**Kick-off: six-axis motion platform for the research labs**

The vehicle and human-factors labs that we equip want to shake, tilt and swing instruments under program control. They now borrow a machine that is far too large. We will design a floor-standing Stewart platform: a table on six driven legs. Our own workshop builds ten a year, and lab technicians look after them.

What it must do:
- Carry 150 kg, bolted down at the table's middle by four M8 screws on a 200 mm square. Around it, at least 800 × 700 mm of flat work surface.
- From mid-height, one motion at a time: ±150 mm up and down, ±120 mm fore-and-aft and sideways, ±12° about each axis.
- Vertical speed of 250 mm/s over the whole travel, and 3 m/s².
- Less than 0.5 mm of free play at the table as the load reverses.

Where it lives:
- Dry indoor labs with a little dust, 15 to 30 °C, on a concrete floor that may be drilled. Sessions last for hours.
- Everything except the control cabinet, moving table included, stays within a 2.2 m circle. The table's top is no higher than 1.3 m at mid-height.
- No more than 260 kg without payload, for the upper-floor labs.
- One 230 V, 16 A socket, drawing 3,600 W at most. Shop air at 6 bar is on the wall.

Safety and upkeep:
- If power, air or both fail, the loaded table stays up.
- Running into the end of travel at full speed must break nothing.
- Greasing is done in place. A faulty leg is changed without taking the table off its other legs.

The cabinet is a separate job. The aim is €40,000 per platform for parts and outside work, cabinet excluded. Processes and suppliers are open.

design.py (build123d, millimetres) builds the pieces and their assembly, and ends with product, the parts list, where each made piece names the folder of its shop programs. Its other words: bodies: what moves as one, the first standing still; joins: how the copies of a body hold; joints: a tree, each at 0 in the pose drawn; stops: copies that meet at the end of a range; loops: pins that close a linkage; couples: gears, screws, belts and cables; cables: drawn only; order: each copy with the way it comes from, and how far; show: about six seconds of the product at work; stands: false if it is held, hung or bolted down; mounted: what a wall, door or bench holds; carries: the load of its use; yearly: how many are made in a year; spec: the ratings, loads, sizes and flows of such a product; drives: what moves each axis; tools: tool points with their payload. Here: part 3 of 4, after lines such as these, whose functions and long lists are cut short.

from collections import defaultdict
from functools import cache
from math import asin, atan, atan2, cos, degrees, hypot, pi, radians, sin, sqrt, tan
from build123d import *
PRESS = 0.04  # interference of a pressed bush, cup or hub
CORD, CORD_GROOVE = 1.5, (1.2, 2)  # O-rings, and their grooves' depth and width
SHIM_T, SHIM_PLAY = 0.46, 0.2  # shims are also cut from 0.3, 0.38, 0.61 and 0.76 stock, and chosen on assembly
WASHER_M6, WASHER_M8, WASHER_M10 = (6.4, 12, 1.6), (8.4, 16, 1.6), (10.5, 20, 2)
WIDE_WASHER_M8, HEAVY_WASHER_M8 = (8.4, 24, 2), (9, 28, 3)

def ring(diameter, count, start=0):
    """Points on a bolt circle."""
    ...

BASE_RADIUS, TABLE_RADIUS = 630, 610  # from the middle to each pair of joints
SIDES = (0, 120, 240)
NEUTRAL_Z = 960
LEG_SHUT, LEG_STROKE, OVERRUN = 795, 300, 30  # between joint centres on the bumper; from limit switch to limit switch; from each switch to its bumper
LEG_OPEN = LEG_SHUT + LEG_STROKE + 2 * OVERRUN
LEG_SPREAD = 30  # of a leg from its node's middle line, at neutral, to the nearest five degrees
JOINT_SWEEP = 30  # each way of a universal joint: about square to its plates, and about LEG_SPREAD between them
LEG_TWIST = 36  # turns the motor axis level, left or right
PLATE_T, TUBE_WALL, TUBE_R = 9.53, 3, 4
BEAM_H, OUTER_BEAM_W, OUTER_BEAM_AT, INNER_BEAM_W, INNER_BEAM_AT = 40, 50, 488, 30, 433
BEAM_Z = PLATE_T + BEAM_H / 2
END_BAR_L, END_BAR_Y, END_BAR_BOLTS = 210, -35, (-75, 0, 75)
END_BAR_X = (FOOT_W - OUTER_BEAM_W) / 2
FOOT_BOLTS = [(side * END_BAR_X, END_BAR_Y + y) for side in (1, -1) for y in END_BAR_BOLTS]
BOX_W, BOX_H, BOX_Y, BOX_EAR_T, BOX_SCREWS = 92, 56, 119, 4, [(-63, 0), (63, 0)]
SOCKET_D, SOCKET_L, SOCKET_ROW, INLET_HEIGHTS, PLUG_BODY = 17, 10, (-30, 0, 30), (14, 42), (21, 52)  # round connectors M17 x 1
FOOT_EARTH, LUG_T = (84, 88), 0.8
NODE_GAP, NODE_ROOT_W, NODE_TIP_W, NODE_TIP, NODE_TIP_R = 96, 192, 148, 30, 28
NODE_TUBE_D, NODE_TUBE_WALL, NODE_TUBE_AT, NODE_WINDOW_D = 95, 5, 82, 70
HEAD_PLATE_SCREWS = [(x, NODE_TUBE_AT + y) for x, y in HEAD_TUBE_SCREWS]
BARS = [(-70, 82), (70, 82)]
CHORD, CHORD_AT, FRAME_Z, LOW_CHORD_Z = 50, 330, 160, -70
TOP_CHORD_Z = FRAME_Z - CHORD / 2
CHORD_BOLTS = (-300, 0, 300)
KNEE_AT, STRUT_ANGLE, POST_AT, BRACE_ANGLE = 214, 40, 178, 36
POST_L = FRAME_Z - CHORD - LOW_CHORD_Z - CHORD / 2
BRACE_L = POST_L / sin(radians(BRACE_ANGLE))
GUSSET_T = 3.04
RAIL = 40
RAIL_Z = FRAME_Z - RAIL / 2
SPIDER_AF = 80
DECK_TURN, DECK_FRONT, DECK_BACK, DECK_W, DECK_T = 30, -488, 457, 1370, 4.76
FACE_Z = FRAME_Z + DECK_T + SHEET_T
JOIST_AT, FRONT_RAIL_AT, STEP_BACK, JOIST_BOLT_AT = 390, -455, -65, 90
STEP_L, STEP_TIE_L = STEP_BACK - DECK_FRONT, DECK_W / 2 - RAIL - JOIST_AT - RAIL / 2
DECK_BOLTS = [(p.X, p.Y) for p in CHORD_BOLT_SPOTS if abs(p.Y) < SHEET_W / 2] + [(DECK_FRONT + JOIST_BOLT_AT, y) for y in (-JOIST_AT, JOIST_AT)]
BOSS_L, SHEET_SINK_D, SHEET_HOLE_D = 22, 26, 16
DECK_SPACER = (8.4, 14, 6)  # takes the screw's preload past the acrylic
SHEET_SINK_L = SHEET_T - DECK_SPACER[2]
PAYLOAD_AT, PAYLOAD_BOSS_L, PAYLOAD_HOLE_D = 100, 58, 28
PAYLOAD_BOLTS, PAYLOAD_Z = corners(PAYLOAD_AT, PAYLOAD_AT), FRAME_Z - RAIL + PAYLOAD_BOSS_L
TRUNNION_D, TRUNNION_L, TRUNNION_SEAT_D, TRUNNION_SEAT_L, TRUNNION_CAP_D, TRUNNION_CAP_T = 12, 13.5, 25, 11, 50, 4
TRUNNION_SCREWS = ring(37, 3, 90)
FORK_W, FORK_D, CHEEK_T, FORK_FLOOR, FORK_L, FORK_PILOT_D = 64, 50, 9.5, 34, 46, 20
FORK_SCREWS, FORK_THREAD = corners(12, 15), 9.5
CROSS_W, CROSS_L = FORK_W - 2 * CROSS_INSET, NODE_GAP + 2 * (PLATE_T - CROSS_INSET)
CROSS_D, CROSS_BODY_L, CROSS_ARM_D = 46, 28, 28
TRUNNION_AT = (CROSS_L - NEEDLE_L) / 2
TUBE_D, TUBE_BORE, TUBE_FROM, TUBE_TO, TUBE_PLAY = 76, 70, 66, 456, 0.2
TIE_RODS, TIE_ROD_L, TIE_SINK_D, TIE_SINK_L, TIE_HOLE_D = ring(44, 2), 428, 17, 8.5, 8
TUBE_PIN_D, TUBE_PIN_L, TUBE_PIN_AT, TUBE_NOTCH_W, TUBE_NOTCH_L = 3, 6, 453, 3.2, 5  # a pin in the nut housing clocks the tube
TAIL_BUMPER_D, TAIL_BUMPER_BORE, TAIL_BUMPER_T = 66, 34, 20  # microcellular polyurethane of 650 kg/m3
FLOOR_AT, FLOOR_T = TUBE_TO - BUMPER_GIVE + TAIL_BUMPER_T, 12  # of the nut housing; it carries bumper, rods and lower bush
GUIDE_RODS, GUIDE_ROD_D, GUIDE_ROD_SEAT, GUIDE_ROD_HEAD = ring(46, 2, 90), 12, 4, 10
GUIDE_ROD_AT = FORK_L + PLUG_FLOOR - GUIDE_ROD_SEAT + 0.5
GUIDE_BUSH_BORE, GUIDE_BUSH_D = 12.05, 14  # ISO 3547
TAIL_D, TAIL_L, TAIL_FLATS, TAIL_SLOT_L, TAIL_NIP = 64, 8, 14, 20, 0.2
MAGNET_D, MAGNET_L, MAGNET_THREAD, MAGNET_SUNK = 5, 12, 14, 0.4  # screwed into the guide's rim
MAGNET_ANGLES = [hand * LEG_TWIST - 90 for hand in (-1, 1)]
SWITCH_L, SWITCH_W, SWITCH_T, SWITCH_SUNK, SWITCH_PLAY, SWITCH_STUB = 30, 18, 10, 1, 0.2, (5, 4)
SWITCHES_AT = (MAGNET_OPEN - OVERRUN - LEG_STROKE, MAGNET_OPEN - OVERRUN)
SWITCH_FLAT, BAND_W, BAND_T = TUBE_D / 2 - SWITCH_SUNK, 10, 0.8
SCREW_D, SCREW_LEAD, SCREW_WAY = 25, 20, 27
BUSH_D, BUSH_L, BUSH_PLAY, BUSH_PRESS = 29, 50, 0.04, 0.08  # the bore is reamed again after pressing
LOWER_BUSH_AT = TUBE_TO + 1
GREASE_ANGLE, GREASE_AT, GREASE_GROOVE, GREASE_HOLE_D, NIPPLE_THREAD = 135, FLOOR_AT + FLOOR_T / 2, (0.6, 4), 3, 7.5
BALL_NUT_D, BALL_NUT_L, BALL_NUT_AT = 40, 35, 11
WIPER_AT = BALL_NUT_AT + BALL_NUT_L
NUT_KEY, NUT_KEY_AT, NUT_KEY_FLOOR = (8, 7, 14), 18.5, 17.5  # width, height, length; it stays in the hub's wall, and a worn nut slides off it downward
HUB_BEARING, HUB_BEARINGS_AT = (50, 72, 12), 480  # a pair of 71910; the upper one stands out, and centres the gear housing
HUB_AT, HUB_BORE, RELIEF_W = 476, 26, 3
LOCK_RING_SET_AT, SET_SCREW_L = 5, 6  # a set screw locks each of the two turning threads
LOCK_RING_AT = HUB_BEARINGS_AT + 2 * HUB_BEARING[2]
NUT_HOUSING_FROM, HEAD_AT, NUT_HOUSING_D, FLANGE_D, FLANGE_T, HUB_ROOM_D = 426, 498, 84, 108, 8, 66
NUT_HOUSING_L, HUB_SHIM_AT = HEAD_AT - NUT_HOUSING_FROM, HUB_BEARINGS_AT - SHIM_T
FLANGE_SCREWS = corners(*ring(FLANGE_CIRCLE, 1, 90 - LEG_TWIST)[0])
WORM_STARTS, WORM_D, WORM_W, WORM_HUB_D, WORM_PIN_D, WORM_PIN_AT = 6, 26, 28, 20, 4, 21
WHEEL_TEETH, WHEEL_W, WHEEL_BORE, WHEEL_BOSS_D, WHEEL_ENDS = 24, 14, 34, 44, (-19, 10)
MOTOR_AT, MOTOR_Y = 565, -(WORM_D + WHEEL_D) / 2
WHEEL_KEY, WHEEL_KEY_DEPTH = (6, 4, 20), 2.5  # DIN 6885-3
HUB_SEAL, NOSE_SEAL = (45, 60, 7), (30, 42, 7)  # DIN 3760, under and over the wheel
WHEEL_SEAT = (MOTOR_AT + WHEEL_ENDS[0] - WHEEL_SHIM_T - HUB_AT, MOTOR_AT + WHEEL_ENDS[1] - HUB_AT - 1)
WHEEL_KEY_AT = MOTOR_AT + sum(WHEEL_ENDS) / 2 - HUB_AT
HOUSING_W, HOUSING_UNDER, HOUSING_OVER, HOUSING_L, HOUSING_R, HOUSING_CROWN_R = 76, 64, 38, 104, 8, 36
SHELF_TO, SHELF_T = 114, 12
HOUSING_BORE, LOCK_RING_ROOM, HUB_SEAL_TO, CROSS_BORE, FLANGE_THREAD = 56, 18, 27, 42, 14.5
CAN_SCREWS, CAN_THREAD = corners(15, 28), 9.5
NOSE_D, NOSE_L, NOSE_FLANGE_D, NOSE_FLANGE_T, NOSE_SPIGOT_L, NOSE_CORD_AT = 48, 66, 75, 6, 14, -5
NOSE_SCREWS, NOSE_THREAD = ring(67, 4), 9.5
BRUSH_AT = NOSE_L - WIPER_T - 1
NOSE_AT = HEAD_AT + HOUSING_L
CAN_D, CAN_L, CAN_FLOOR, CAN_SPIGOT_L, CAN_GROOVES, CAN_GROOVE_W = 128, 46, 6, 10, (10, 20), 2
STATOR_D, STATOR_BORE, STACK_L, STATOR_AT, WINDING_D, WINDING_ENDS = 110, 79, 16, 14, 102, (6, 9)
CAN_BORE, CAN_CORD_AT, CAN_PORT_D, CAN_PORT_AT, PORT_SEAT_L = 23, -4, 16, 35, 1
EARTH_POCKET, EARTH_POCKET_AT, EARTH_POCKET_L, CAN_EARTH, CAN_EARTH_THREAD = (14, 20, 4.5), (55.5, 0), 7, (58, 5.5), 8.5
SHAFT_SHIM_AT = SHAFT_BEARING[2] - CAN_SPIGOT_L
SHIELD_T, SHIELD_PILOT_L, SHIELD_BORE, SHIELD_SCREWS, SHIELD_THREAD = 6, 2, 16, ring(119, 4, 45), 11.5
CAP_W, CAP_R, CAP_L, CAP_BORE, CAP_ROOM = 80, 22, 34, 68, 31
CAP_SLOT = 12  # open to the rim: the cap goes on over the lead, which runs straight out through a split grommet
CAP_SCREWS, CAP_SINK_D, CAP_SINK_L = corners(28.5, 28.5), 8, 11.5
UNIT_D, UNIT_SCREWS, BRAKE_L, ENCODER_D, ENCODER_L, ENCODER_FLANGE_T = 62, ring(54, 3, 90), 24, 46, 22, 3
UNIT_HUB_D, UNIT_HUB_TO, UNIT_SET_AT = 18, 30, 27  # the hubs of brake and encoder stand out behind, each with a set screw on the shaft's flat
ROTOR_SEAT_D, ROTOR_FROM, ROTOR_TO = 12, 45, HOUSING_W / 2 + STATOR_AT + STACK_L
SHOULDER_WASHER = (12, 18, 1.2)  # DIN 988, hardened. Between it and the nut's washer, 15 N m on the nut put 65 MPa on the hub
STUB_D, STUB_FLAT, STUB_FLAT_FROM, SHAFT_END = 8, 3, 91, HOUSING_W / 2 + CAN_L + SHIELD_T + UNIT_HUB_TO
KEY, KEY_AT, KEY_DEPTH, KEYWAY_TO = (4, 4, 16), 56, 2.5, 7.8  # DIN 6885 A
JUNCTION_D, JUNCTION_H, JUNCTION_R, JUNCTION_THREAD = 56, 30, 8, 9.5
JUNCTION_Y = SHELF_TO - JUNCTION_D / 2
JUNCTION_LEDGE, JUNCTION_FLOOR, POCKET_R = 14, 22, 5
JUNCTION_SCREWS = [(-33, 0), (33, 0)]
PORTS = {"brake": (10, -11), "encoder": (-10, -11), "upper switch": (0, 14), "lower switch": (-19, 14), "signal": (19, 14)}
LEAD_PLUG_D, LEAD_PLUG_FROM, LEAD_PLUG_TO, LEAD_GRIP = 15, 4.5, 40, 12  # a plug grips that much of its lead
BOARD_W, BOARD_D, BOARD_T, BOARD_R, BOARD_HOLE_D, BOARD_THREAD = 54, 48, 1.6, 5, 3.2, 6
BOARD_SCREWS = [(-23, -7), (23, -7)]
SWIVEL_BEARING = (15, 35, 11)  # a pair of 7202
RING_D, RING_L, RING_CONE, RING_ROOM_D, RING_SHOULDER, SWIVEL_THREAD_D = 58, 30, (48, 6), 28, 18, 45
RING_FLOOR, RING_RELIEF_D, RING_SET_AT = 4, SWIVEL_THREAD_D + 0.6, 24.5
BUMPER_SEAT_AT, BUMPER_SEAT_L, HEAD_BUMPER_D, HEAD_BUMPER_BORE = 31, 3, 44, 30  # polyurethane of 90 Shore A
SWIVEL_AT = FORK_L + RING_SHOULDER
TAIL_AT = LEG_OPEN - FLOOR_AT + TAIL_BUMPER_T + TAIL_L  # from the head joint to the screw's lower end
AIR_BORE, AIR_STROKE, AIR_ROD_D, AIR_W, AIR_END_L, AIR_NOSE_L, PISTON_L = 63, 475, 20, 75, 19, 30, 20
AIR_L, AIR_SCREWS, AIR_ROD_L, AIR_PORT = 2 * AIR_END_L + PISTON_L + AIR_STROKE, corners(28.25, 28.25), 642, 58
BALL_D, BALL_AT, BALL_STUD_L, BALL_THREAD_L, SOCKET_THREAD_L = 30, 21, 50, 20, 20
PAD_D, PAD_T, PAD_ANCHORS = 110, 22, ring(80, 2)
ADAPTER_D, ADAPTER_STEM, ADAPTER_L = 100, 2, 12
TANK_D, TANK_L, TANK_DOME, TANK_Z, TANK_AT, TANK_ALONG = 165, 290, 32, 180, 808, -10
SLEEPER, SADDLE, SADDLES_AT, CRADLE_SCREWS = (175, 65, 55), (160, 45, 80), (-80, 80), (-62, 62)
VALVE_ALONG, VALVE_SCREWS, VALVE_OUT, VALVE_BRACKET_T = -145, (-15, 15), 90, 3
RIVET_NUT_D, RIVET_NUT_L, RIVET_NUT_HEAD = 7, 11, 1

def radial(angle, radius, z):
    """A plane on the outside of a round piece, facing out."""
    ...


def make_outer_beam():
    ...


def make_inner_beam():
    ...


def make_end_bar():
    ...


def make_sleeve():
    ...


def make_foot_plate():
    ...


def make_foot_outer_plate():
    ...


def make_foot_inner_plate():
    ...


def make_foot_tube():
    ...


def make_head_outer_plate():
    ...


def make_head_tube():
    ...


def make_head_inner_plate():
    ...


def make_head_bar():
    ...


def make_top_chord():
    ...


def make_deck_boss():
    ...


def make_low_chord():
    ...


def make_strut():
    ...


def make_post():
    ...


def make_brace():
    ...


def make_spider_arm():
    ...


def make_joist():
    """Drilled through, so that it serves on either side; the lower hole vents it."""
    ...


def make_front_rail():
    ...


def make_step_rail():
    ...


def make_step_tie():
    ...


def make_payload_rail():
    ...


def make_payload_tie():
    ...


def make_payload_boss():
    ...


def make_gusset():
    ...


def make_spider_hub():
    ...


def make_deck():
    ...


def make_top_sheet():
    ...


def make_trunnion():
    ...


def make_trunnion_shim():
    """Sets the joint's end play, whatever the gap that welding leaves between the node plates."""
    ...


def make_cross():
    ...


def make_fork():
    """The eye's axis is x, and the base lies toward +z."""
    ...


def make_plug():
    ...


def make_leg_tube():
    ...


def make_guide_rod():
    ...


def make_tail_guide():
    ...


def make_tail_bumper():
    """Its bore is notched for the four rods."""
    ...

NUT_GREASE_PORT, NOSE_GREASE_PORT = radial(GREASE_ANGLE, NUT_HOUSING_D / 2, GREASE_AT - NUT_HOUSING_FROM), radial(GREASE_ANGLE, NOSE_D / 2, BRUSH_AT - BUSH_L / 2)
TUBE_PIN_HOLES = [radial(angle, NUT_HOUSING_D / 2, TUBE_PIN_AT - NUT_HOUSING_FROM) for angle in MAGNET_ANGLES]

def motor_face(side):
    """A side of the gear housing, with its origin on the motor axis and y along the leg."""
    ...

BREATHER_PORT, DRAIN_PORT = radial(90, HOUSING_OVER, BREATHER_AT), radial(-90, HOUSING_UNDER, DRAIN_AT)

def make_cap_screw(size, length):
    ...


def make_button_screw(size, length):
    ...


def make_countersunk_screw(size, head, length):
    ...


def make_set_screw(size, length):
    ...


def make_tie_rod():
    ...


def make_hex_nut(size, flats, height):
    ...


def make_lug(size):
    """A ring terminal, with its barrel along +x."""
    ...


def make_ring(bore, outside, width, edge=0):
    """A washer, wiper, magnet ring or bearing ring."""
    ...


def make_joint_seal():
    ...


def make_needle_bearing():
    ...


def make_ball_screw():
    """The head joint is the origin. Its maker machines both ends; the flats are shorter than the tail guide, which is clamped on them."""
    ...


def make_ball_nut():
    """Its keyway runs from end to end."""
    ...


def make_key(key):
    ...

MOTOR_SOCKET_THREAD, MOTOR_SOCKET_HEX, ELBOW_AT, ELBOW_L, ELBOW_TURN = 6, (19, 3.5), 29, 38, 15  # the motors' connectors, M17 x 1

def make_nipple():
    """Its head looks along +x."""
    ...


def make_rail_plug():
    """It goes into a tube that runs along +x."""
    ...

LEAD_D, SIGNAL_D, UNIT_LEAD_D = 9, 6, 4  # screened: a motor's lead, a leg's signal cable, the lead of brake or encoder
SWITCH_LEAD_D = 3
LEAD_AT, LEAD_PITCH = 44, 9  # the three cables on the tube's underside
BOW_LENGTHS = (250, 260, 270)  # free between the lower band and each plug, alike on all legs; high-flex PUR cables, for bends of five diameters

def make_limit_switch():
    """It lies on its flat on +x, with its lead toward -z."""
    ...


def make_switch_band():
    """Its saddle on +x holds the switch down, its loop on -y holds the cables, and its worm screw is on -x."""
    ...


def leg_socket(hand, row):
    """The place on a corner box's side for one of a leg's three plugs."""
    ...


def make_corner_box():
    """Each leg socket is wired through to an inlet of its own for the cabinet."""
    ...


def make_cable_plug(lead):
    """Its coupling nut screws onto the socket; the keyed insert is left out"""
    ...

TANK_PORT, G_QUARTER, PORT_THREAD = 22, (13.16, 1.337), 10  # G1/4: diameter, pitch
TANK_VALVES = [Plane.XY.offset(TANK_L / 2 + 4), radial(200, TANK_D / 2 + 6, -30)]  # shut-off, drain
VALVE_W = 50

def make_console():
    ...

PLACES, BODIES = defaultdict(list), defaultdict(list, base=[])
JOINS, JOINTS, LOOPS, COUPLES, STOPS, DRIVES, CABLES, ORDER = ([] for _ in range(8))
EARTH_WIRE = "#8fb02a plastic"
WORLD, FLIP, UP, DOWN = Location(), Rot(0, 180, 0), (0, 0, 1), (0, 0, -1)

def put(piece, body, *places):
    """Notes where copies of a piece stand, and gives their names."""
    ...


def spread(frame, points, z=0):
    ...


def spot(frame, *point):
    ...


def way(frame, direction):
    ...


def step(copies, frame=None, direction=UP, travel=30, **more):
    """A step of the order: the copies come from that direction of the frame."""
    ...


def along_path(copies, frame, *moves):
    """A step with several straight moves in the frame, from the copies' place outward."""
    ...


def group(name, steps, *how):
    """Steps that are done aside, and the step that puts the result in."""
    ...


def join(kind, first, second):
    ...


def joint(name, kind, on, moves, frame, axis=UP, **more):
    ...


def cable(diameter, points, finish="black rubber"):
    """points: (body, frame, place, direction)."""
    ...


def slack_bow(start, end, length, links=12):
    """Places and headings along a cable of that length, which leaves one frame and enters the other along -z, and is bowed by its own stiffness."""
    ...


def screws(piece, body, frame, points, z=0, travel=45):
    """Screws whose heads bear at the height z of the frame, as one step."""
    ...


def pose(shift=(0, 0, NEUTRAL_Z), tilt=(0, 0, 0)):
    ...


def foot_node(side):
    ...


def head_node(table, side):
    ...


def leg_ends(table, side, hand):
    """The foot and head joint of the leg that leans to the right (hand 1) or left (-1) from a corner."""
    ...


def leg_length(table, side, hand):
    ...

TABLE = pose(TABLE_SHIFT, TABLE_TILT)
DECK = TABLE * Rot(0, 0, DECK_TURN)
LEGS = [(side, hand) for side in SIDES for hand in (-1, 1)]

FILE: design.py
NODE_OUT = NODE_GAP / 2 + PLATE_T


def corner(side):
    return Rot(0, 0, side) * Pos(0, -BASE_RADIUS)


def corner_box(side):
    return corner(side) * Pos(0, BOX_Y, PLATE_T)


def lay_base():
    """Three welded corner nodes, tied together by three welded side frames."""
    for k, side in enumerate(SIDES, 1):
        node = foot_node(side)
        plate = put("Foot plate", "base", corner(side))
        inner = put("Foot inner plate", "base", node * Pos(0, 0, -NODE_OUT))
        tube = put("Foot tube", "base", node * Pos(0, NODE_TUBE_AT, -NODE_GAP / 2))
        outer = put("Foot outer plate", "base", node * Pos(0, 0, NODE_GAP / 2))
        join("weld", inner + outer, plate + tube)  # MAG fillets
        ORDER.extend(group(f"foot node {k}", [step(inner), step(tube, node), step(outer, node), step(plate, WORLD, DOWN)], WORLD))
    for k, side in enumerate(SIDES, 1):
        beams = [put(piece, "base", Rot(0, 0, side + 60) * Pos(0, -at, BEAM_Z)) for piece, at in (("Outer beam", OUTER_BEAM_AT), ("Inner beam", INNER_BEAM_AT))]
        bars = put("End bar", "base", *(corner(at) * Pos(x, END_BAR_Y, BEAM_Z) * Rot(0, 0, 90) for at, x in ((side, END_BAR_X), (side + 120, -END_BAR_X))))
        join("weld", bars, beams[0] + beams[1])
        sleeves = [put("Sleeve", "base", *spread(place, [(x, 0) for x in END_BAR_BOLTS], -BEAM_H / 2)) for place in PLACES["End bar"][-2:]]
        for bar, three in zip(bars, sleeves):
            join("weld", three, [bar])
        steps = [step(beams[1]), *(step(copies, WORLD, UP, 50) for copies in (bars, beams[0], sleeves[0] + sleeves[1]))]
        ORDER.extend(group(f"side frame {k}", steps, WORLD, UP, 200))
    for side in SIDES:
        ORDER.append(screws("Base washer", "base", corner(side), FOOT_BOLTS, PLATE_T + BEAM_H, 200))
        ORDER.append(screws("Base screw", "base", corner(side), FOOT_BOLTS, PLATE_T + BEAM_H + WASHER_M8[2], 200))
        ORDER.append(step(put("Corner box", "base", corner_box(side)), WORLD, UP, 200))
        ORDER.append(screws("Box screw", "base", corner_box(side), BOX_SCREWS, BOX_EAR_T, 200))
        lug = corner(side) * Pos(*FOOT_EARTH, PLATE_T) * Rot(0, 0, 180)
        ORDER.extend(earth("Base earth", "base", lug))
        cable(3, [("base", corner_box(side), (BOX_W / 2, FOOT_EARTH[1] - BOX_Y, 6), (1, 0, 0)), ("base", lug, (18, 0, 2), (-1, 0, 0))], EARTH_WIRE)


def lay_truss():
    """The table's frame, TIG welded in a jig; gives its steps."""
    hub = put("Spider hub", "table", TABLE * Pos(0, 0, FRAME_Z - RAIL))
    steps, chords, arms, on_edge = [step(hub)], {}, {}, Rot(90, 0, 0)
    for side in SIDES:
        frame = TABLE * Rot(0, 0, side) * Pos(0, -CHORD_AT)
        ends = [frame, frame * Rot(0, 0, 180)]
        arm = arms[side] = put("Spider arm", "table", TABLE * Rot(0, 0, side - 90) * Pos(SPIDER_AF / 2, 0, RAIL_Z))
        top = chords[side] = put("Top chord", "table", frame * Pos(0, 0, TOP_CHORD_Z))
        posts = put("Post", "table", *(end * Pos(POST_AT, 0, LOW_CHORD_Z + CHORD / 2) * Rot(0, -90, 0) for end in ends))
        brace = put("Brace", "table", frame * Pos(0, 0, LOW_CHORD_Z + (CHORD + POST_L) / 2) * on_edge * Rot(0, 0, BRACE_ANGLE) * Pos(-BRACE_L / 2, 0))
        low = put("Low chord", "table", frame * Pos(0, 0, LOW_CHORD_Z) * on_edge)
        struts = put("Strut", "table", *(end * Pos(KNEE_AT, 0, LOW_CHORD_Z) * on_edge * Rot(0, 0, STRUT_ANGLE) for end in ends))
        gussets = put("Gusset", "table", *(end * Pos(KNEE_AT, y, LOW_CHORD_Z) * on_edge for end, y in zip(ends, (-CHORD / 2, CHORD / 2 + GUSSET_T))))
        join("weld", arm, hub + top)
        join("weld", posts + brace + struts, top + low)
        bosses = put("Deck boss", "table", *spread(frame, [(x, 0) for x in CHORD_BOLTS], FRAME_Z - BOSS_L))
        join("weld", bosses, top)
        join("weld", gussets, low)
        JOINS.extend([gusset, strut, "weld"] for gusset, strut in zip(gussets, struts))
        out = (frame, (0, -1, 0), 60)
        steps += [step(arm, *out), step(top, *out), step(brace, *out), step(posts, *out), step(low, *out), step(struts, *out), step(gussets, *out), step(bosses, TABLE)]
    across = DECK * Pos(0, 0, RAIL_Z) * Rot(0, 0, 90)
    rails = put("Payload rail", "table", *(across * Pos(0, -PAYLOAD_AT) * turn for turn in (WORLD, FLIP)))
    tie = put("Payload tie", "table", across * Pos(0, PAYLOAD_AT))
    bosses = put("Payload boss", "table", *spread(DECK, PAYLOAD_BOLTS, FRAME_Z - RAIL))
    join("weld", rails[:1], arms[120] + chords[240] + bosses[:1])
    join("weld", rails[1:], arms[120] + chords[0] + bosses[3:])
    join("weld", tie, arms[0] + arms[240] + bosses[1:3])
    steps += [step(rails + tie, TABLE, UP, 50), step(bosses, TABLE, UP, 50)]
    for side, wing in ((0, DECK * Pos(0, 0, RAIL_Z)), (240, DECK * Pos(0, 0, RAIL_Z) * Rot(180, 0, 0))):
        joist = put("Joist", "table", wing * Pos(DECK_FRONT, -JOIST_AT))
        rail = put("Front rail", "table", wing * Pos(FRONT_RAIL_AT, RAIL / 2 - JOIST_AT) * Rot(0, 0, 90))
        join("weld", joist + rail, chords[side])
        boss = put("Deck boss", "table", DECK * Pos(DECK_FRONT + JOIST_BOLT_AT, JOIST_AT if side else -JOIST_AT, FRAME_Z - BOSS_L))
        join("weld", rail + boss, joist)
        steps += [step(joist, TABLE, UP, 50), step(rail, TABLE, UP, 50), step(boss, TABLE)]
    ties = put("Step tie", "table", *(DECK * Pos(x, RAIL - DECK_W / 2, RAIL_Z) * Rot(0, 0, 90) for x in (FRONT_RAIL_AT, STEP_BACK - RAIL / 2)))
    rail = put("Step rail", "table", DECK * Pos(DECK_FRONT, (RAIL - DECK_W) / 2, RAIL_Z))
    join("weld", ties, rail + ["Joist-1"])
    steps += [step(ties, TABLE, UP, 50), step(rail, TABLE, UP, 50)]
    for side in SIDES:
        node = head_node(TABLE, side + 60)
        inner = put("Head inner plate", "table", node * Pos(0, 0, -NODE_OUT))
        tube = put("Head tube", "table", node * Pos(0, NODE_TUBE_AT, -NODE_GAP / 2))
        bars = put("Head bar", "table", *spread(node, BARS, -NODE_GAP / 2))
        join("weld", inner, tube + bars + chords[side] + chords[(side + 120) % 360])
        steps += [step(inner, node), step(tube, node), step(bars, node)]  # tacked with the outer plate screwed on as their jig
    return steps


def trunnion(body, frame, *aside):
    """A trunnion cap with its shim and screws; aside: how it goes on, once it is out of its seat."""
    cap = frame * Pos(0, 0, SHIM_T)
    places = {"Trunnion shim": [frame], "Trunnion": [cap], "Trunnion screw": spread(cap, TRUNNION_SCREWS, TRUNNION_CAP_T)}
    return [along_path(put(piece, body, *at), frame, (0, 0, 25), *aside) for piece, at in places.items()]


def node_trunnions(body, node):
    return trunnion(body, node * Pos(0, 0, NODE_OUT)) + trunnion(body, node * FLIP * Pos(0, 0, NODE_OUT), (0, -120, 120))


def fork_and_cross(fork_body, cross_body, fork, node, hand):
    """The fork, screwed to what lies on its base, and the cross that links it to a node."""
    cross = Plane(fork.position, x_dir=way(fork, (1, 0, 0)), z_dir=way(node, UP)).location
    if spot(cross.inverse(), *spot(fork, 0, 0, FORK_L))[1] > 0:
        cross *= Rot(0, 0, 180)  # the nipple's side is turned away from the fork
    sideways = [Plane.YZ.location, Rot(0, 0, 180) * Plane.YZ.location]
    block = put("Cross", cross_body, cross)
    outward = Vector(way(node, (-hand, 0, 0))).dot(Vector(way(cross, (1, 0, 0))))
    nipple = cross * radial(90, CROSS_D / 2, 0).location * Rot(0, 0, 90 if outward > 0 else -90)
    inner = [step(block), step(put("Grease nipple", cross_body, nipple), nipple)]
    for seat in [cross * turn * Pos(0, 0, CROSS_L / 2) for turn in (WORLD, FLIP)] + [cross * turn * Pos(0, 0, CROSS_W / 2) for turn in sideways]:
        bearing, seal = put("Needle bearing", cross_body, seat), put("Joint seal", cross_body, seat)
        join("press", bearing, block + seal)
        inner += [step(bearing, seat, UP, 15), step(seal, seat, UP, 15)]
    return [
        step(put("Fork", fork_body, fork), fork, DOWN),
        screws("Fork screw", fork_body, fork * FLIP, FORK_SCREWS, -FORK_FLOOR, 85),
        *group(cross_body, inner, fork, DOWN, 70),
        *(each for turn in sideways for each in trunnion(fork_body, fork * turn * Pos(0, 0, FORK_W / 2))),
    ]


def set_screw(body, frame, diameter, z):
    """Locks a thread of that diameter, at that height of the frame."""
    place = frame * radial(0, diameter / 2 + SET_SCREW_L, z).location
    return step(put("Set screw", body, place), place)

def earth(kind, body, frame):
    """A ring lug on bare metal, under a screw of its own."""
    return [step(put(f"{kind} lug", body, frame), frame), screws(f"{kind} screw", body, frame, [(0, 0)], LUG_T)]


def bearing(piece, shaft, seat, place):
    """Both rings of a ball bearing; shaft and seat are (body, copies)."""
    inner, outer = put(f"{piece} inner ring", shaft[0], place), put(f"{piece} outer ring", seat[0], place)
    join("press", inner, shaft[1])
    join("press", outer, seat[1])
    return inner + outer


def oil_seal(piece, body, seat, place):
    """A shaft seal, pressed into the copies seat; its lip looks along the place's z."""
    seal = put(piece, body, place)
    join("press", seal, seat)
    return seal


def motor_port(side):
    """The seat of a motor's socket, under its can: z looks down the leg, and x away from the gear housing."""
    return motor_face(side).location * radial(-90, CAN_D / 2 - PORT_SEAT_L, CAN_PORT_AT).location


def lay_motor(n, head, side, shaft):
    """One of a leg's two motors; the one on +x carries the encoder, the other the brake. Gives the step for its bearing, and those that follow."""
    leg, rotor = f"leg {n}", f"motor {n}"
    face = head * motor_face(side).location
    keyed = face * Rot(0, 0, 90 - 90 * side)
    lid, entry = face * Pos(0, 0, CAN_L), head * motor_port(side)
    outside = lid * Pos(0, 0, SHIELD_T)
    can = put("Motor can", leg, face)
    rings = bearing("Shaft bearing", (rotor, shaft), (leg, can), face * Pos(0, 0, -CAN_SPIGOT_L))
    seal = oil_seal("Shaft seal", leg, can, face * Pos(0, 0, CAN_FLOOR) * FLIP)
    cord = put("Can O-ring", leg, face * Pos(0, 0, CAN_CORD_AT + CORD_GROOVE[1] / 2))
    key = put("Key", rotor, keyed * Pos(ROTOR_SEAT_D / 2 - KEY_DEPTH, 0, KEY_AT - HOUSING_W / 2))
    shoulder, hub_end = keyed * Pos(0, 0, ROTOR_FROM - HOUSING_W / 2), face * Pos(0, 0, STATOR_AT + STACK_L)
    hub = put("Rotor hub", rotor, shoulder * Pos(0, 0, SHOULDER_WASHER[2]))
    magnets, stator = put("Rotor", rotor, face * Pos(0, 0, STATOR_AT)), put("Stator", leg, face * Pos(0, 0, STATOR_AT))
    join("press", key, shaft)  # the key is tight in its P9 keyway, and drawn at its nominal width
    join("glue", magnets, hub)
    join("glue", stator, can)
    unit, unit_hub, flange = ("Encoder", "Encoder hub", ENCODER_FLANGE_T) if side > 0 else ("Brake", "Brake disc", BRAKE_L)
    case, disc = put(unit, leg, outside), put(unit_hub, rotor, keyed * Pos(0, 0, CAN_L + SHIELD_T))
    on_flat = keyed * radial(0, STUB_FLAT + SET_SCREW_L, CAN_L + SHIELD_T + UNIT_SET_AT).location
    cap, grommet = put("End cap", leg, outside), put("Grommet", leg, outside)
    join("press", grommet, cap)
    shim_ring = put("Shaft shim", leg, face * Pos(0, 0, SHAFT_SHIM_AT))
    lug = face * Pos(*CAN_EARTH, CAN_L - EARTH_POCKET_L) * Rot(0, 0, -90)
    beside = (STATOR_D + WINDING_D) / 4
    contacts = PORT_SEAT_L - CAN_D / 2 - 2
    cable(2, [
        (leg, face, (2, contacts, CAN_PORT_AT + 2), (0, 1, 0)),
        (leg, face, (2, contacts + 6, CAN_PORT_AT + 2), (0, 1, 0)),
        (leg, face, (*ring(2 * beside, 1, -82)[0], CAN_PORT_AT + 2), (1, 0.15, 0)),
        (leg, face, (*ring(2 * beside, 1, -55)[0], CAN_PORT_AT + 3), (0.8, 0.6, 0.1)),
        (leg, face, (*ring(2 * beside, 1, -14)[0], CAN_L - EARTH_POCKET_L + 1.5), (0.25, 0.95, 0)),
        (leg, lug, (11, -1, 2), (-1, 1.2, 0)),
    ], EARTH_WIRE)  # fmt: skip
    for z in range(CAN_PORT_AT - 3, CAN_PORT_AT + 4, 2):  # four of the stator's five tails, which are three phases and the protector's pair
        cable(1.6, [
            (leg, face, (-2, contacts, z), (0, 1, 0)),
            (leg, face, (-2, contacts + 6, z), (0, 1, 0)),
            (leg, face, (*ring(2 * beside, 1, -98)[0], z), (-1, 0.15, 0)),
            (leg, face, (*ring(WINDING_D, 1, -135)[0], z), (-0.5, 0.9, 0)),
        ], "white plastic")  # fmt: skip
    in_can = [step(can), step(shim_ring, face, DOWN, 15), step(seal, face), step(cord, face, DOWN, 10)]
    return step(rings, face, UP, 100), [
        *group(f"can {can[0]}", in_can, face, UP, 100),  # warmed, so that it slips over the bearing
        screws("Can screw", leg, face, CAN_SCREWS, CAN_FLOOR, 90),
        step(put("Shoulder washer", rotor, shoulder), face, UP, 90),
        along_path(key, keyed, (KEY[1], 0, 0), (0, 0, 100)),
        step(stator, face, UP, 80),
        *earth("Motor earth", leg, lug),
        *group(f"rotor {can[0]}", [step(hub), step(magnets, face)], face, UP, 80),
        step(put("Rotor washer", rotor, hub_end), face, UP, 60),
        step(put("Rotor nut", rotor, hub_end * Pos(0, 0, WASHER_M10[2])), face, UP, 60),
        step(put("Motor socket", leg, entry), entry, UP, 12),
        step(put("End shield", leg, lid), face, UP, 45),
        screws("Shield screw", leg, outside, SHIELD_SCREWS),
        step(case + disc, face, UP, 35),
        screws(f"{unit} screw", leg, outside, UNIT_SCREWS, flange),
        step(put("Hub set screw", rotor, on_flat), on_flat, UP, 12),
        *group(f"cap {can[0]}", [step(cap), step(grommet, face, DOWN, 15)], face, UP, 40),
        screws("Cap screw", leg, outside, CAP_SCREWS, CAP_L - CAP_SINK_L),
    ]


JUNCTION = Pos(0, JUNCTION_Y) * FLIP
CONNECTORS = {  # shell, insert, plug
    "brake": ("Socket shell", "Socket insert", "Brake plug"),
    "encoder": ("Socket shell", "Encoder insert", "Encoder plug"),
    "upper switch": ("Socket shell", "Socket insert", "Switch plug"),
    "lower switch": ("Socket shell", "Socket insert", "Switch plug"),
    "signal": ("Inlet shell", "Inlet insert", "Inlet plug"),
}


def lay_junction_box(n, head):
    """The board is soldered with its inserts standing in their shells, and then drops in as one."""
    leg, box = f"leg {n}", head * JUNCTION
    underside = box * Pos(0, 0, JUNCTION_LEDGE - BOARD_T)
    case, board, shells, inserts = put("Junction box", leg, box), put("Leg board", leg, underside), [], []
    for name, (shell, insert, _) in CONNECTORS.items():
        shells += put(shell, leg, box * Pos(*PORTS[name], JUNCTION_H))
        inserts += put(insert, leg, box * Pos(*PORTS[name], JUNCTION_LEDGE))
    join("solder", inserts, board)
    inside = [
        step(case),
        step(shells, box, UP, 12),
        *group(f"board {n}", [step(board), step(inserts, box)], box, DOWN, 45),
        screws("Board screw", leg, underside * FLIP, BOARD_SCREWS),
    ]
    return [*group(f"junction box {n}", inside, box), screws("Junction screw", leg, box * FLIP, JUNCTION_SCREWS, SHELF_T)]


def lay_leg_cables(n, side, hand, drive):
    """Gives the steps that plug them into the drive head, and the step that plugs them into the corner box."""
    leg, head, mouth = f"leg {n}", drive * Pos(0, 0, HEAD_AT), HEAD_AT - JUNCTION_H - LEAD_PLUG_TO
    low, high = SWITCHES_AT
    steps = [step(put(plug, leg, head * JUNCTION * Pos(*PORTS[name], JUNCTION_H)), drive, DOWN, 15) for name, (_, _, plug) in CONNECTORS.items()]

    def along(*points):
        return [(leg, drive, at, heading) for at, heading in points]

    def on_tube(angle, z, radius, heading):
        return (radius * cos(radians(angle)), radius * sin(radians(angle)), z), heading

    def to_board(name):
        x, y = PORTS[name]
        return [((-x, JUNCTION_Y + y, z), UP) for z in (mouth, mouth + LEAD_GRIP)]

    def socket(lane):
        return corner_box(side) * leg_socket(hand, 1 + lane * hand).location

    def to_corner(lane):
        """Down the tube, past the foot joint in a slack bow, and into its plug."""
        x, row = lane * LEAD_PITCH, 1 + lane * hand
        band = (x, -LEAD_AT, low - BAND_W / 2)
        bow = slack_bow(drive * Pos(*band), socket(lane) * Pos(0, 0, PLUG_BODY[1]), BOW_LENGTHS[row])
        return [
            *along(((x, -LEAD_AT, 250), DOWN), (band, DOWN)),
            *(("base", WORLD, at, heading) for at, heading in bow),
            ("base", socket(lane), (0, 0, PLUG_BODY[1]), DOWN),
            ("base", socket(lane), (0, 0, PLUG_BODY[1] - LEAD_GRIP), DOWN),
        ]

    for end in (-1, 1):
        elbow = head * motor_port(end) * Pos(0, 0, MOTOR_SOCKET_HEX[1]) * Rot(0, 0, 180 - end * ELBOW_TURN)
        steps.append(step(put("Angled plug", leg, elbow), elbow, UP, 15))
        plugged = [(leg, elbow, (x, 0, ELBOW_AT), (1, 0, 0)) for x in (ELBOW_L - LEAD_GRIP, ELBOW_L)]
        cable(LEAD_D, plugged + along(((end * 8, -50, 440), (0, 0.2, -1)), ((end * LEAD_PITCH, -LEAD_AT, high + BAND_W / 2), DOWN)) + to_corner(end))
        cap = end * (HOUSING_W / 2 + CAN_L + SHIELD_T + CAP_SLOT / 2)
        name, case = ("encoder", ENCODER_D) if end > 0 else ("brake", UNIT_D)
        out = [((cap, MOTOR_Y, MOTOR_AT - case / 2), DOWN), ((cap, MOTOR_Y, MOTOR_AT - CAP_W / 2 - 8), DOWN)]
        cable(UNIT_LEAD_D, along(*out, ((end * 82, 0, 468), (-end * 0.5, 0.7, -0.8)), ((end * 28, 58, 409), (-end, 1, -0.2)), *to_board(name)), "grey plastic")
    switch, stub = SWITCH_FLAT + SWITCH_T / 2, SWITCH_L / 2 + SWITCH_STUB[1]
    from_upper = [on_tube(22, 373, 48, (-0.3, 1, 0)), ((10, 78, 396), (-0.5, 0.9, 0.6))]
    cable(SWITCH_LEAD_D, along(((switch, 0, high - stub), DOWN), *from_upper, *to_board("upper switch")), "grey plastic")
    up_the_tube = [on_tube(-35, 190, 41, (-0.3, -0.4, 1)), on_tube(-62, 250, 41, UP), on_tube(-62, 300, 41, UP), on_tube(-20, 342, 42, (0.3, 1, 0.5)), on_tube(30, 360, 44, (-0.4, 1, 0.4))]
    cable(SWITCH_LEAD_D, along(((switch, 0, low + stub), UP), *up_the_tube, *to_board("lower switch")), "grey plastic")
    signal = [(at, DOWN) for at, _ in reversed(to_board("signal"))]
    round_the_tube = [((-24, 68, 393), (-0.3, -1, -0.4)), on_tube(165, 368, 44, (-0.2, -1, -0.5)), on_tube(215, 345, 44, (0.5, -0.8, -0.6)), on_tube(257, 310, 53, (0.7, -0.1, -0.8))]
    cable(SIGNAL_D, along(*signal, *round_the_tube) + to_corner(0))
    return steps, along_path(put("Motor plug", "base", socket(-1), socket(1)) + put("Signal plug", "base", socket(0)), socket(0), (0, 0, 15), (80, 0, 0))


def sweeps(node, toward, hand, senses):
    """The ranges of a universal joint from its pose, with its leg pointing toward that place: the swing between the plates, and the tilt across them."""
    x, y, z = Vector(spot(node.inverse(), *toward)).normalized()
    swing, tilt = degrees(atan2(x, -y)) + hand * LEG_SPREAD, degrees(asin(z))
    return [[round(end - sense * now, 1) for end in (-JOINT_SWEEP, JOINT_SWEEP)] for now, sense in zip((swing, tilt), senses)]


def bush_nipple(body, frame, port):
    place = frame * port.location
    return step(put("Bush nipple", body, place), place, UP, 15)


def lay_nut_housing(leg, foot, hand):
    """The nut housing with all that its floor carries; gives it, its bumper and the steps."""
    frame = foot * Pos(0, 0, NUT_HOUSING_FROM)
    housing, bush = put("Nut housing", leg, frame), put("Lower bush", leg, foot * Pos(0, 0, LOWER_BUSH_AT) * Rot(0, 0, GREASE_ANGLE))
    rods, bumper = put("Guide rod", leg, *spread(foot, GUIDE_RODS, GUIDE_ROD_AT)), put("Tail bumper", leg, foot * Pos(0, 0, FLOOR_AT - TAIL_BUMPER_T))
    pin_hole = frame * TUBE_PIN_HOLES[hand > 0].location
    pin = put("Tube pin", leg, pin_hole * FLIP)
    join("press", bush + rods + pin, housing)
    join("glue", bumper, housing)
    steps = [
        step(housing),
        step(bush, foot, UP, 50),
        step(pin, pin_hole, UP, 10),
        bush_nipple(leg, frame, NUT_GREASE_PORT),
        step(bumper, foot, DOWN, 50),
        step(rods, foot, DOWN, 60),
        step(put("Tie rod", leg, *spread(foot, TIE_RODS, FLOOR_AT + FLOOR_T)), foot, DOWN, 60),  # set flush with the floor, in high-strength threadlocker
        step(put("Hub shim", leg, foot * Pos(0, 0, HUB_SHIM_AT)), foot),
    ]
    return housing, bumper, steps


def lay_leg(n, side, hand):
    """One leg, built on the bench; gives its steps."""
    foot_joint, head_joint = leg_ends(TABLE, side, hand)
    axis = head_joint.position - foot_joint.position
    foot = Plane(foot_joint.position, x_dir=Vector(way(foot_joint, UP)).cross(axis) * hand, z_dir=axis).location
    top = Plane(head_joint.position, x_dir=Vector(way(head_joint, UP)).cross(axis), z_dir=-axis).location
    drive, rod = foot * Rot(0, 0, hand * LEG_TWIST - 90), foot * Pos(0, 0, axis.length)
    head, motor = drive * Pos(0, 0, HEAD_AT), drive * Pos(0, MOTOR_Y, MOTOR_AT) * Plane.YZ.location
    leg, nut, rotor, screw_body, swivel = (f"{name} {n}" for name in ("leg", "nut", "motor", "screw", "swivel"))

    # Driven nut and worm gear
    on_hub = drive * Pos(0, 0, HUB_AT)
    hub, ball_nut = put("Nut hub", nut, on_hub), put("Ball nut", nut, on_hub * Pos(0, 0, BALL_NUT_AT))
    spindle = put("Ball screw", screw_body, rod)
    nut_key = put("Nut key", nut, on_hub * Pos(NUT_KEY_FLOOR, 0, NUT_KEY_AT))
    wheel_key = put("Wheel key", nut, on_hub * Pos(WHEEL_BORE / 2 - WHEEL_KEY_DEPTH, 0, WHEEL_KEY_AT))
    join("press", nut_key + wheel_key, hub)  # tight in their P9 keyways
    wiper = put("Wiper", nut, on_hub * Pos(0, 0, WIPER_AT))
    join("press", wiper, hub)
    steps = [step(hub), step(wiper, drive, DOWN, 60), step(ball_nut + spindle, drive, DOWN, 650)]
    steps += [step(nut_key + wheel_key, drive, (1, 0, 0), 15), step(put("Nut ring", nut, on_hub), drive, DOWN, 400)]
    housing, tail_bumper, in_housing = lay_nut_housing(leg, foot, hand)
    for k in range(2):
        steps.append(step(bearing("Hub bearing", (nut, hub), (leg, housing), drive * Pos(0, 0, HUB_BEARINGS_AT + k * HUB_BEARING[2])), drive, UP, 600))
    lock = put("Lock ring", nut, drive * Pos(0, 0, LOCK_RING_AT))
    steps += [step(lock, drive, UP, 600), set_screw(nut, drive, HUB_BEARING[0], LOCK_RING_AT + LOCK_RING_SET_AT)]
    steps += group(f"nut housing {n}", in_housing, drive, DOWN, 400)  # warmed, so that it slips over the bearings
    case = put("Gear housing", leg, head)
    hub_seal = oil_seal("Hub seal", leg, case, head * Pos(0, 0, HUB_SEAL_TO - HUB_SEAL[2]))
    steps += [*group(f"gear housing {n}", [step(case), step(hub_seal, drive, DOWN)], drive, UP, 600), screws("Flange screw", leg, head * FLIP, FLANGE_SCREWS, FLANGE_T)]
    wheel = put("Worm wheel", nut, drive * Pos(0, 0, MOTOR_AT))
    steps.append(along_path(put("Wheel shim", nut, on_hub * Pos(0, 0, WHEEL_SEAT[0])), drive, (0.9, 0, 0), (0, 0, 550)))
    steps += [step(wheel, drive, UP, 550), step(put("Wheel nut", nut, drive * Pos(0, 0, MOTOR_AT + WHEEL_ENDS[1])), drive, UP, 550)]
    shaft, worm = put("Motor shaft", rotor, motor), put("Worm", rotor, motor)
    pin = put("Worm pin", rotor, motor * radial(0, -WORM_HUB_D / 2, WORM_PIN_AT).location)
    join("press", pin, shaft + worm)
    steps.append({"group": f"worm {n}", "steps": [step(shaft), step(worm, motor, UP, 160), step(pin, motor, (1, 0, 0))]})
    steps.append(along_path([f"@worm {n}"], drive, (0, -5.5, 0), (170, 0, 0)))
    motors = [lay_motor(n, head, end, shaft) for end in (1, -1)]
    steps += [first for first, _ in motors]  # both bearings are pressed on by their inner rings while the shaft's far end is free to be backed up
    nose_at = drive * Pos(0, 0, NOSE_AT)
    nose = put("Nose", leg, nose_at)
    bush, brush = put("Bush", leg, nose_at * Pos(0, 0, BRUSH_AT - BUSH_L) * Rot(0, 0, GREASE_ANGLE)), put("Brush ring", leg, nose_at * Pos(0, 0, BRUSH_AT))
    join("press", bush + brush, nose)
    nose_seal = oil_seal("Nose seal", leg, nose, nose_at * Pos(0, 0, NOSE_SEAL[2] - NOSE_SPIGOT_L) * FLIP)
    cord = put("Nose O-ring", leg, nose_at * Pos(0, 0, NOSE_CORD_AT + CORD_GROOVE[1] / 2))
    in_nose = [step(nose), step(bush, drive, UP, 65), step(brush, drive), step(nose_seal, drive, DOWN), step(cord, drive, DOWN, 15)]
    steps += group(f"nose {n}", [*in_nose, bush_nipple(leg, nose_at, NOSE_GREASE_PORT)], drive, UP, 480)
    steps.append(screws("Nose screw", leg, nose_at, NOSE_SCREWS, NOSE_FLANGE_T))  # tightened with the leg upright, so that the ball screw lines the two bushes up
    steps += [each for _, rest in motors for each in rest]
    for piece, port in (("Drain plug", head * DRAIN_PORT.location), ("Breather", head * BREATHER_PORT.location)):
        steps.append(step(put(piece, leg, port), port, UP, 15))
    steps += lay_junction_box(n, head)

    # Tail, tube and foot
    tail = rod * Pos(0, 0, -TAIL_AT)
    guide, guide_bushes = put("Tail guide", screw_body, tail), put("Guide bush", screw_body, *spread(tail, GUIDE_RODS))
    join("press", guide_bushes, guide)
    rim = tail * radial(MAGNET_ANGLES[hand > 0], TAIL_D / 2 - MAGNET_SUNK, TAIL_L / 2).location
    tube = put("Leg tube", leg, drive * Pos(0, 0, TUBE_FROM))
    steps += [
        *group(f"tail guide {n}", [step(guide), step(guide_bushes, drive), step(put("Magnet", screw_body, rim), rim)], drive, DOWN, 320),
        step(put("Tail washer", screw_body, tail * FLIP), drive, DOWN, 320),
        screws("Tail screw", screw_body, tail * FLIP, [(0, 0)], HEAVY_WASHER_M8[2], 320),
        step(tube, drive, DOWN, 420),
    ]
    for at, turn in zip(reversed(SWITCHES_AT), (0, 180)):
        switch, band = put("Limit switch", leg, drive * Pos(0, 0, at) * Rot(turn, 0, 0)), put("Switch band", leg, drive * Pos(0, 0, at))
        join("clamp", band, tube + switch)
        steps += [step(switch, drive, (1, 0, 0), 15), step(band, drive, DOWN, 380)]
    tie_seats = foot * Pos(0, 0, FORK_L + TIE_SINK_L) * FLIP
    steps += [
        step(put("Plug", leg, foot * Pos(0, 0, FORK_L)), drive, DOWN),
        screws("Tie washer", leg, tie_seats, TIE_RODS),
        screws("Tie nut", leg, tie_seats, TIE_RODS, WASHER_M6[2]),
        *fork_and_cross(leg, f"foot cross {n}", foot, foot_joint, hand),
    ]

    # Swivel and head
    collar = put("Swivel collar", swivel, top * Pos(0, 0, SWIVEL_AT))
    head_bumper = put("Head bumper", swivel, top * Pos(0, 0, SWIVEL_AT + BUMPER_SEAT_AT))
    join("press", head_bumper, collar)
    steps += group(f"collar {n}", [step(collar), step(head_bumper, drive, DOWN)], drive, UP, 90)
    for k in (1, 0):
        steps.append(step(bearing("Swivel bearing", (screw_body, spindle), (swivel, collar), top * Pos(0, 0, SWIVEL_AT + k * SWIVEL_BEARING[2])), drive, UP, 45))
    steps += [step(put("Swivel nut", screw_body, rod * Pos(0, 0, -SWIVEL_AT)), drive), step(put("Swivel ring", swivel, top * Pos(0, 0, FORK_L)), drive)]
    steps += [set_screw(swivel, top, SWIVEL_THREAD_D, FORK_L + RING_SET_AT)]
    steps += fork_and_cross(swivel, f"head cross {n}", top, head_joint, hand)

    foot_swing, foot_tilt = sweeps(foot_joint, head_joint.position, hand, (1, -hand))
    head_swing, head_tilt = sweeps(head_joint, foot_joint.position, hand, (-1, -1))
    joint(f"foot swing {n}", "hinge", "base", f"foot cross {n}", foot_joint, range=foot_swing)
    joint(f"foot tilt {n}", "hinge", f"foot cross {n}", leg, foot, (1, 0, 0), range=foot_tilt)
    joint(f"leg {n}", "slide", leg, screw_body, rod, range=[LEG_SHUT - axis.length, LEG_OPEN - axis.length])
    joint(f"nut {n}", "hinge", leg, nut, head)
    joint(f"motor {n}", "hinge", leg, rotor, motor)
    joint(f"swivel {n}", "hinge", screw_body, swivel, rod)
    joint(f"head tilt {n}", "hinge", swivel, f"head cross {n}", top, (1, 0, 0), range=head_tilt)
    if n == 1:
        joint("head swing 1", "hinge", "head cross 1", "table", head_joint, range=head_swing)
    else:
        LOOPS.extend({"between": [f"head cross {n}", "table"], "at": spot(head_joint, 0, 0, z), "axis": way(head_joint, UP)} for z in (-TRUNNION_AT, TRUNNION_AT))
    COUPLES.append({"follows": f"nut {n}", "drive": f"leg {n}", "ratio": -360 / SCREW_LEAD, "between": ball_nut + spindle, "unit": True})
    COUPLES.append({"follows": f"motor {n}", "drive": f"nut {n}", "ratio": -WHEEL_TEETH / WORM_STARTS, "between": worm + wheel})
    STOPS.append({"joint": f"leg {n}", "at": LEG_SHUT - axis.length, "between": head_bumper + nose})
    STOPS.append({"joint": f"leg {n}", "at": LEG_OPEN - axis.length, "between": guide + tail_bumper})
    DRIVES.append({"joint": f"leg {n}", "by": [f"Stator-{2 * n}", f"Rotor-{2 * n}"], "rated": LEG_RATED, "peak": 2 * LEG_RATED, "speed": LEG_SPEED, "brake": True})
    head_plugs, corner_plugs = lay_leg_cables(n, side, hand, drive)
    between_plates = (-hand * sin(radians(LEG_SPREAD)), -cos(radians(LEG_SPREAD)), 0)
    return group(f"actuator {n}", steps + head_plugs, foot_joint, between_plates, 120) + node_trunnions("base", foot_joint) + [corner_plugs]


def lay_counterbalance():
    """The air cylinder between two ball joints, and its receiver and regulator; adds their steps to the order."""
    low, high = Pos(0, 0, PAD_T + BALL_AT), TABLE * Pos(0, 0, FRAME_Z - RAIL - BALL_AT)
    length = (high.position - low.position).length
    frame = Plane(low.position, x_dir=Vector(0, 1, 0).cross(high.position - low.position), z_dir=high.position - low.position).location
    barrel_at = BALL_STUD_L + ADAPTER_L
    piston_at = length - BALL_STUD_L - AIR_ROD_L
    barrel, rod = put("Air cylinder", "barrel", frame * Pos(0, 0, barrel_at)), put("Piston rod", "piston", frame * Pos(0, 0, piston_at))
    foot = put("Ball socket", "base", Pos(0, 0, PAD_T)) + put("Ball stud", "barrel", frame)
    head = put("Ball socket", "table", high * FLIP * Pos(0, 0, -BALL_AT)) + put("Ball stud", "piston", frame * Pos(0, 0, length) * FLIP)
    adapter = step(put("Cylinder adapter", "barrel", frame * Pos(0, 0, BALL_STUD_L)), frame, DOWN)
    ORDER.extend([step(put("Cylinder pad", "base", WORLD), WORLD), step(foot, WORLD)])
    ORDER.extend(group("counterbalance", [step(barrel + rod), adapter, screws("Cylinder screw", "barrel", frame * FLIP, AIR_SCREWS, -BALL_STUD_L - ADAPTER_STEM)], frame))
    ORDER.append(step(head, frame))
    shut = barrel_at + AIR_END_L - piston_at
    joint("cylinder foot", "ball", "base", "barrel", frame, range=[-30, 30])
    joint("cylinder", "slide", "barrel", "piston", frame * Pos(0, 0, piston_at), range=[shut, shut + AIR_STROKE], holds_by="load")
    LOOPS.append({"between": ["piston", "table"], "type": "ball", "at": spot(high, 0, 0, 0)})
    STOPS.extend({"joint": "cylinder", "at": at, "between": rod + barrel} for at in (shut, shut + AIR_STROKE))

    beam = Rot(0, 0, -60)
    valve, cradle = beam * Pos(VALVE_ALONG, -OUTER_BEAM_AT, PLATE_T + BEAM_H + RIVET_NUT_HEAD), beam * Pos(TANK_ALONG, -TANK_AT) * Rot(0, 0, 90)
    rivet_nuts = screws("Rivet nut", "base", valve, [(x, 0) for x in VALVE_SCREWS], -RIVET_NUT_HEAD)
    join("crimp", rivet_nuts["put"], ["Outer beam-3"])
    ORDER.extend([rivet_nuts, step(put("Regulator", "base", valve), WORLD), screws("Regulator screw", "base", valve, [(x, 0) for x in VALVE_SCREWS], VALVE_BRACKET_T)])
    for k, y in enumerate(SADDLES_AT, 1):
        place = cradle * Pos(0, y)
        saddle = put("Saddle", "base", place * Pos(0, SADDLE[1] / 2, SLEEPER[2]) * Rot(90, 0, 0))
        wood = [step(put("Sleeper", "base", place)), step(saddle, WORLD), screws("Cradle screw", "base", place * FLIP, [(x, 0) for x in CRADLE_SCREWS], 0, 100)]
        ORDER.extend(group(f"cradle {k}", wood, WORLD))
    tank = put("Receiver", "base", cradle * Pos(0, 0, TANK_Z) * Rot(90, 0, 0))
    join("rests", tank, ["Saddle-1", "Saddle-2"])
    ORDER.append(step(tank, WORLD, UP, 100))
    for port in (PLACES["Receiver"][0] * plane.location for plane in TANK_VALVES):
        ORDER.append(step(put("Air valve", "base", port), port))

    port = VALVE_W / 2 + 20
    cable(10, [
        ("base", cradle, (0, TANK_L / 2 + TANK_PORT, TANK_Z), (0, 1, 0)),
        ("base", valve, (-150, -190, 100), (-0.5, 1, -0.4)),
        ("base", valve, (-port, -VALVE_OUT, 0), (1, 0, 0)),
    ], "blue plastic")  # fmt: skip
    cable(10, [
        ("base", valve, (port, -VALVE_OUT, 0), (1, 0, 0)),
        ("base", valve, (160, -100, -38), (1, 0, -0.1)),
        ("base", valve, (350, 10, 12), (0.5, 1, 0)),
        ("base", WORLD, (-45, -285, 10), (1, 0.9, 0)),
        ("base", WORLD, (96, -60, 56), (0.2, 0.8, 0.8)),
        ("barrel", frame, (AIR_PORT, 0, barrel_at + AIR_END_L / 2), (-1, 0, 0)),
    ], "blue plastic")  # fmt: skip


def lay_table():
    """The frame is lowered onto the legs; the outer plates then close the head nodes."""
    ORDER.extend(group("truss", lay_truss(), TABLE, UP, 150))
    for side in SIDES:
        node = head_node(TABLE, side + 60)
        ORDER.append(step(put("Head outer plate", "table", node * Pos(0, 0, NODE_GAP / 2)), node))
        ORDER.append(screws("Head tube screw", "table", node, HEAD_PLATE_SCREWS, NODE_OUT))
        ORDER.append(screws("Head screw", "table", node, BARS, NODE_OUT))
    for leg in LEGS:
        ORDER.extend(node_trunnions("table", leg_ends(TABLE, *leg)[1]))
    step_rail = PLACES["Step rail"][0]
    for rail, end in zip(("Joist-1", "Joist-2", "Step rail-1", "Step rail-1"), (*PLACES["Joist"], step_rail, step_rail * Pos(STEP_L, 0) * FLIP)):
        plug = put("Rail plug", "table", end)
        join("press", plug, [rail])
        ORDER.append(step(plug, end, (-1, 0, 0), 20))
    ORDER.append(step(put("Deck", "table", DECK * Pos(0, 0, FRAME_Z)), TABLE))
    ORDER.append(step(put("Top sheet", "table", DECK * Pos(0, 0, FRAME_Z + DECK_T)), TABLE))
    ORDER.append(screws("Deck spacer", "table", DECK, DECK_BOLTS, FRAME_Z + DECK_T))
    ORDER.append(screws("Deck washer", "table", DECK, DECK_BOLTS, FACE_Z - SHEET_SINK_L))
    ORDER.append(screws("Deck screw", "table", DECK, DECK_BOLTS, FACE_Z - SHEET_SINK_L + WIDE_WASHER_M8[2]))
    ORDER.append(step(put("Console", "table", DECK * Pos(0, 0, PAYLOAD_Z)), TABLE))
    ORDER.append(screws("Payload washer", "table", DECK * FLIP, PAYLOAD_BOLTS, RAIL - FRAME_Z))
    ORDER.append(screws("Payload screw", "table", DECK * FLIP, PAYLOAD_BOLTS, RAIL - FRAME_Z + HEAVY_WASHER_M8[2], 80))


# Two motors of 1 N m at 3,000 rpm; the worm gear with its seals is 0.86 efficient and the screw with its guides 0.87, so the rated thrust takes 1.7 N m.
MOTOR_RPM, LEG_RATED = 3000, 1600
LEG_SPEED = MOTOR_RPM / 60 * WORM_STARTS / WHEEL_TEETH * SCREW_LEAD

lay_base()
lay_counterbalance()
for number, (side, hand) in enumerate(LEGS, 1):
    ORDER.extend(lay_leg(number, side, hand))
lay_table()


def move(seconds, shift=(0, 0, 0), tilt=(0, 0, 0)):
    """The six leg strokes that bring the table to a pose about neutral."""
    table = pose(Vector(shift) + Vector(0, 0, NEUTRAL_Z), tilt)
    return {"move": {f"leg {n}": round(leg_length(table, *leg) - leg_length(TABLE, *leg), 1) for n, leg in enumerate(LEGS, 1)}, "seconds": seconds}


def copies(piece, shape):
    return [place * shape for place in PLACES[piece]]


if __name__ == "__main__":
    assembly = Compound(children=[
        *copies("Outer beam", make_outer_beam()),  # Outer beam
        *copies("Inner beam", make_inner_beam()),  # Inner beam
        *copies("End bar", make_end_bar()),  # End bar
        *copies("Sleeve", make_sleeve()),  # Sleeve
        *copies("Foot plate", make_foot_plate()),  # Foot plate
        *copies("Foot inner plate", make_foot_inner_plate()),  # Foot inner plate
        *copies("Foot outer plate", make_foot_outer_plate()),  # Foot outer plate
        *copies("Foot tube", make_foot_tube()),  # Foot tube
        *copies("Base screw", make_cap_screw(8, 50)),  # Base screw
        *copies("Base washer", make_ring(*WASHER_M8)),  # Base washer
        *copies("Corner box", make_corner_box()),  # Corner box
        *copies("Box screw", make_cap_screw(6, 12)),  # Box screw
        *copies("Base earth lug", make_lug(6)),  # Base earth lug
        *copies("Base earth screw", make_cap_screw(6, 10)),  # Base earth screw
        *copies("Motor plug", make_cable_plug(LEAD_D)),  # Motor plug
        *copies("Signal plug", make_cable_plug(SIGNAL_D)),  # Signal plug
        *copies("Top chord", make_top_chord()),  # Top chord
        *copies("Deck boss", make_deck_boss()),  # Deck boss
        *copies("Low chord", make_low_chord()),  # Low chord
        *copies("Strut", make_strut()),  # Strut
        *copies("Post", make_post()),  # Post
        *copies("Brace", make_brace()),  # Brace
        *copies("Gusset", make_gusset()),  # Gusset

        *copies("Spider arm", make_spider_arm()),  # Spider arm
        *copies("Spider hub", make_spider_hub()),  # Spider hub
        *copies("Joist", make_joist()),  # Joist
        *copies("Front rail", make_front_rail()),  # Front rail
        *copies("Step rail", make_step_rail()),  # Step rail
        *copies("Step tie", make_step_tie()),  # Step tie
        *copies("Rail plug", make_rail_plug()),  # Rail plug
        *copies("Payload rail", make_payload_rail()),  # Payload rail
        *copies("Payload tie", make_payload_tie()),  # Payload tie
        *copies("Payload boss", make_payload_boss()),  # Payload boss
        *copies("Head inner plate", make_head_inner_plate()),  # Head inner plate
        *copies("Head outer plate", make_head_outer_plate()),  # Head outer plate
        *copies("Head tube", make_head_tube()),  # Head tube
        *copies("Head tube screw", make_countersunk_screw(5, 11.2, 16)),  # Head tube screw
        *copies("Head bar", make_head_bar()),  # Head bar
        *copies("Head screw", make_countersunk_screw(8, 17.92, 20)),  # Head screw
        *copies("Deck", make_deck()),  # Deck
        *copies("Top sheet", make_top_sheet()),  # Top sheet
        *copies("Deck screw", make_button_screw(8, 30)),  # Deck screw
        *copies("Deck washer", make_ring(*WIDE_WASHER_M8)),  # Deck washer
        *copies("Deck spacer", make_ring(*DECK_SPACER)),  # Deck spacer
        *copies("Console", make_console()),  # Console
        *copies("Payload washer", make_ring(*HEAVY_WASHER_M8)),  # Payload washer
        *copies("Payload screw", make_cap_screw(8, 75)),  # Payload screw
        *copies("Cross", make_cross()),  # Cross
        *copies("Needle bearing", make_needle_bearing()),  # Needle bearing
        *copies("Joint seal", make_joint_seal()),  # Joint seal
        *copies("Grease nipple", make_nipple()),  # Grease nipple
        *copies("Trunnion", make_trunnion()),  # Trunnion
        *copies("Trunnion shim", make_trunnion_shim()),  # Trunnion shim
        *copies("Trunnion screw", make_countersunk_screw(4, 8.96, 12)),  # Trunnion screw
        *copies("Fork", make_fork()),  # Fork
        *copies("Fork screw", make_button_screw(5, 20)),  # Fork screw
        *copies("Plug", make_plug()),  # Plug
        *copies("Leg tube", make_leg_tube()),  # Leg tube
        *copies("Tube pin", make_ring(TUBE_PIN_D - 1.2, TUBE_PIN_D + PRESS, TUBE_PIN_L, 0.2)),  # Tube pin
        *copies("Tie rod", make_tie_rod()),  # Tie rod
        *copies("Tie washer", make_ring(*WASHER_M6)),  # Tie washer
        *copies("Tie nut", make_hex_nut(6, 10, 5.2)),  # Tie nut
        *copies("Guide rod", make_guide_rod()),  # Guide rod
        *copies("Guide bush", make_ring(GUIDE_BUSH_BORE, GUIDE_BUSH_D + PRESS, TAIL_L, 0.3)),  # Guide bush
        *copies("Tail guide", make_tail_guide()),  # Tail guide
        *copies("Magnet", make_set_screw(MAGNET_D, MAGNET_L)),  # Magnet
        *copies("Tail bumper", make_tail_bumper()),  # Tail bumper
        *copies("Tail washer", make_ring(*HEAVY_WASHER_M8)),  # Tail washer
        *copies("Tail screw", make_cap_screw(8, 20)),  # Tail screw
        *copies("Limit switch", make_limit_switch()),  # Limit switch
        *copies("Switch band", make_switch_band()),  # Switch band
        *copies("Ball screw", make_ball_screw()),  # Ball screw
        *copies("Ball nut", make_ball_nut()),  # Ball nut
        *copies("Nut key", make_key(NUT_KEY)),  # Nut key
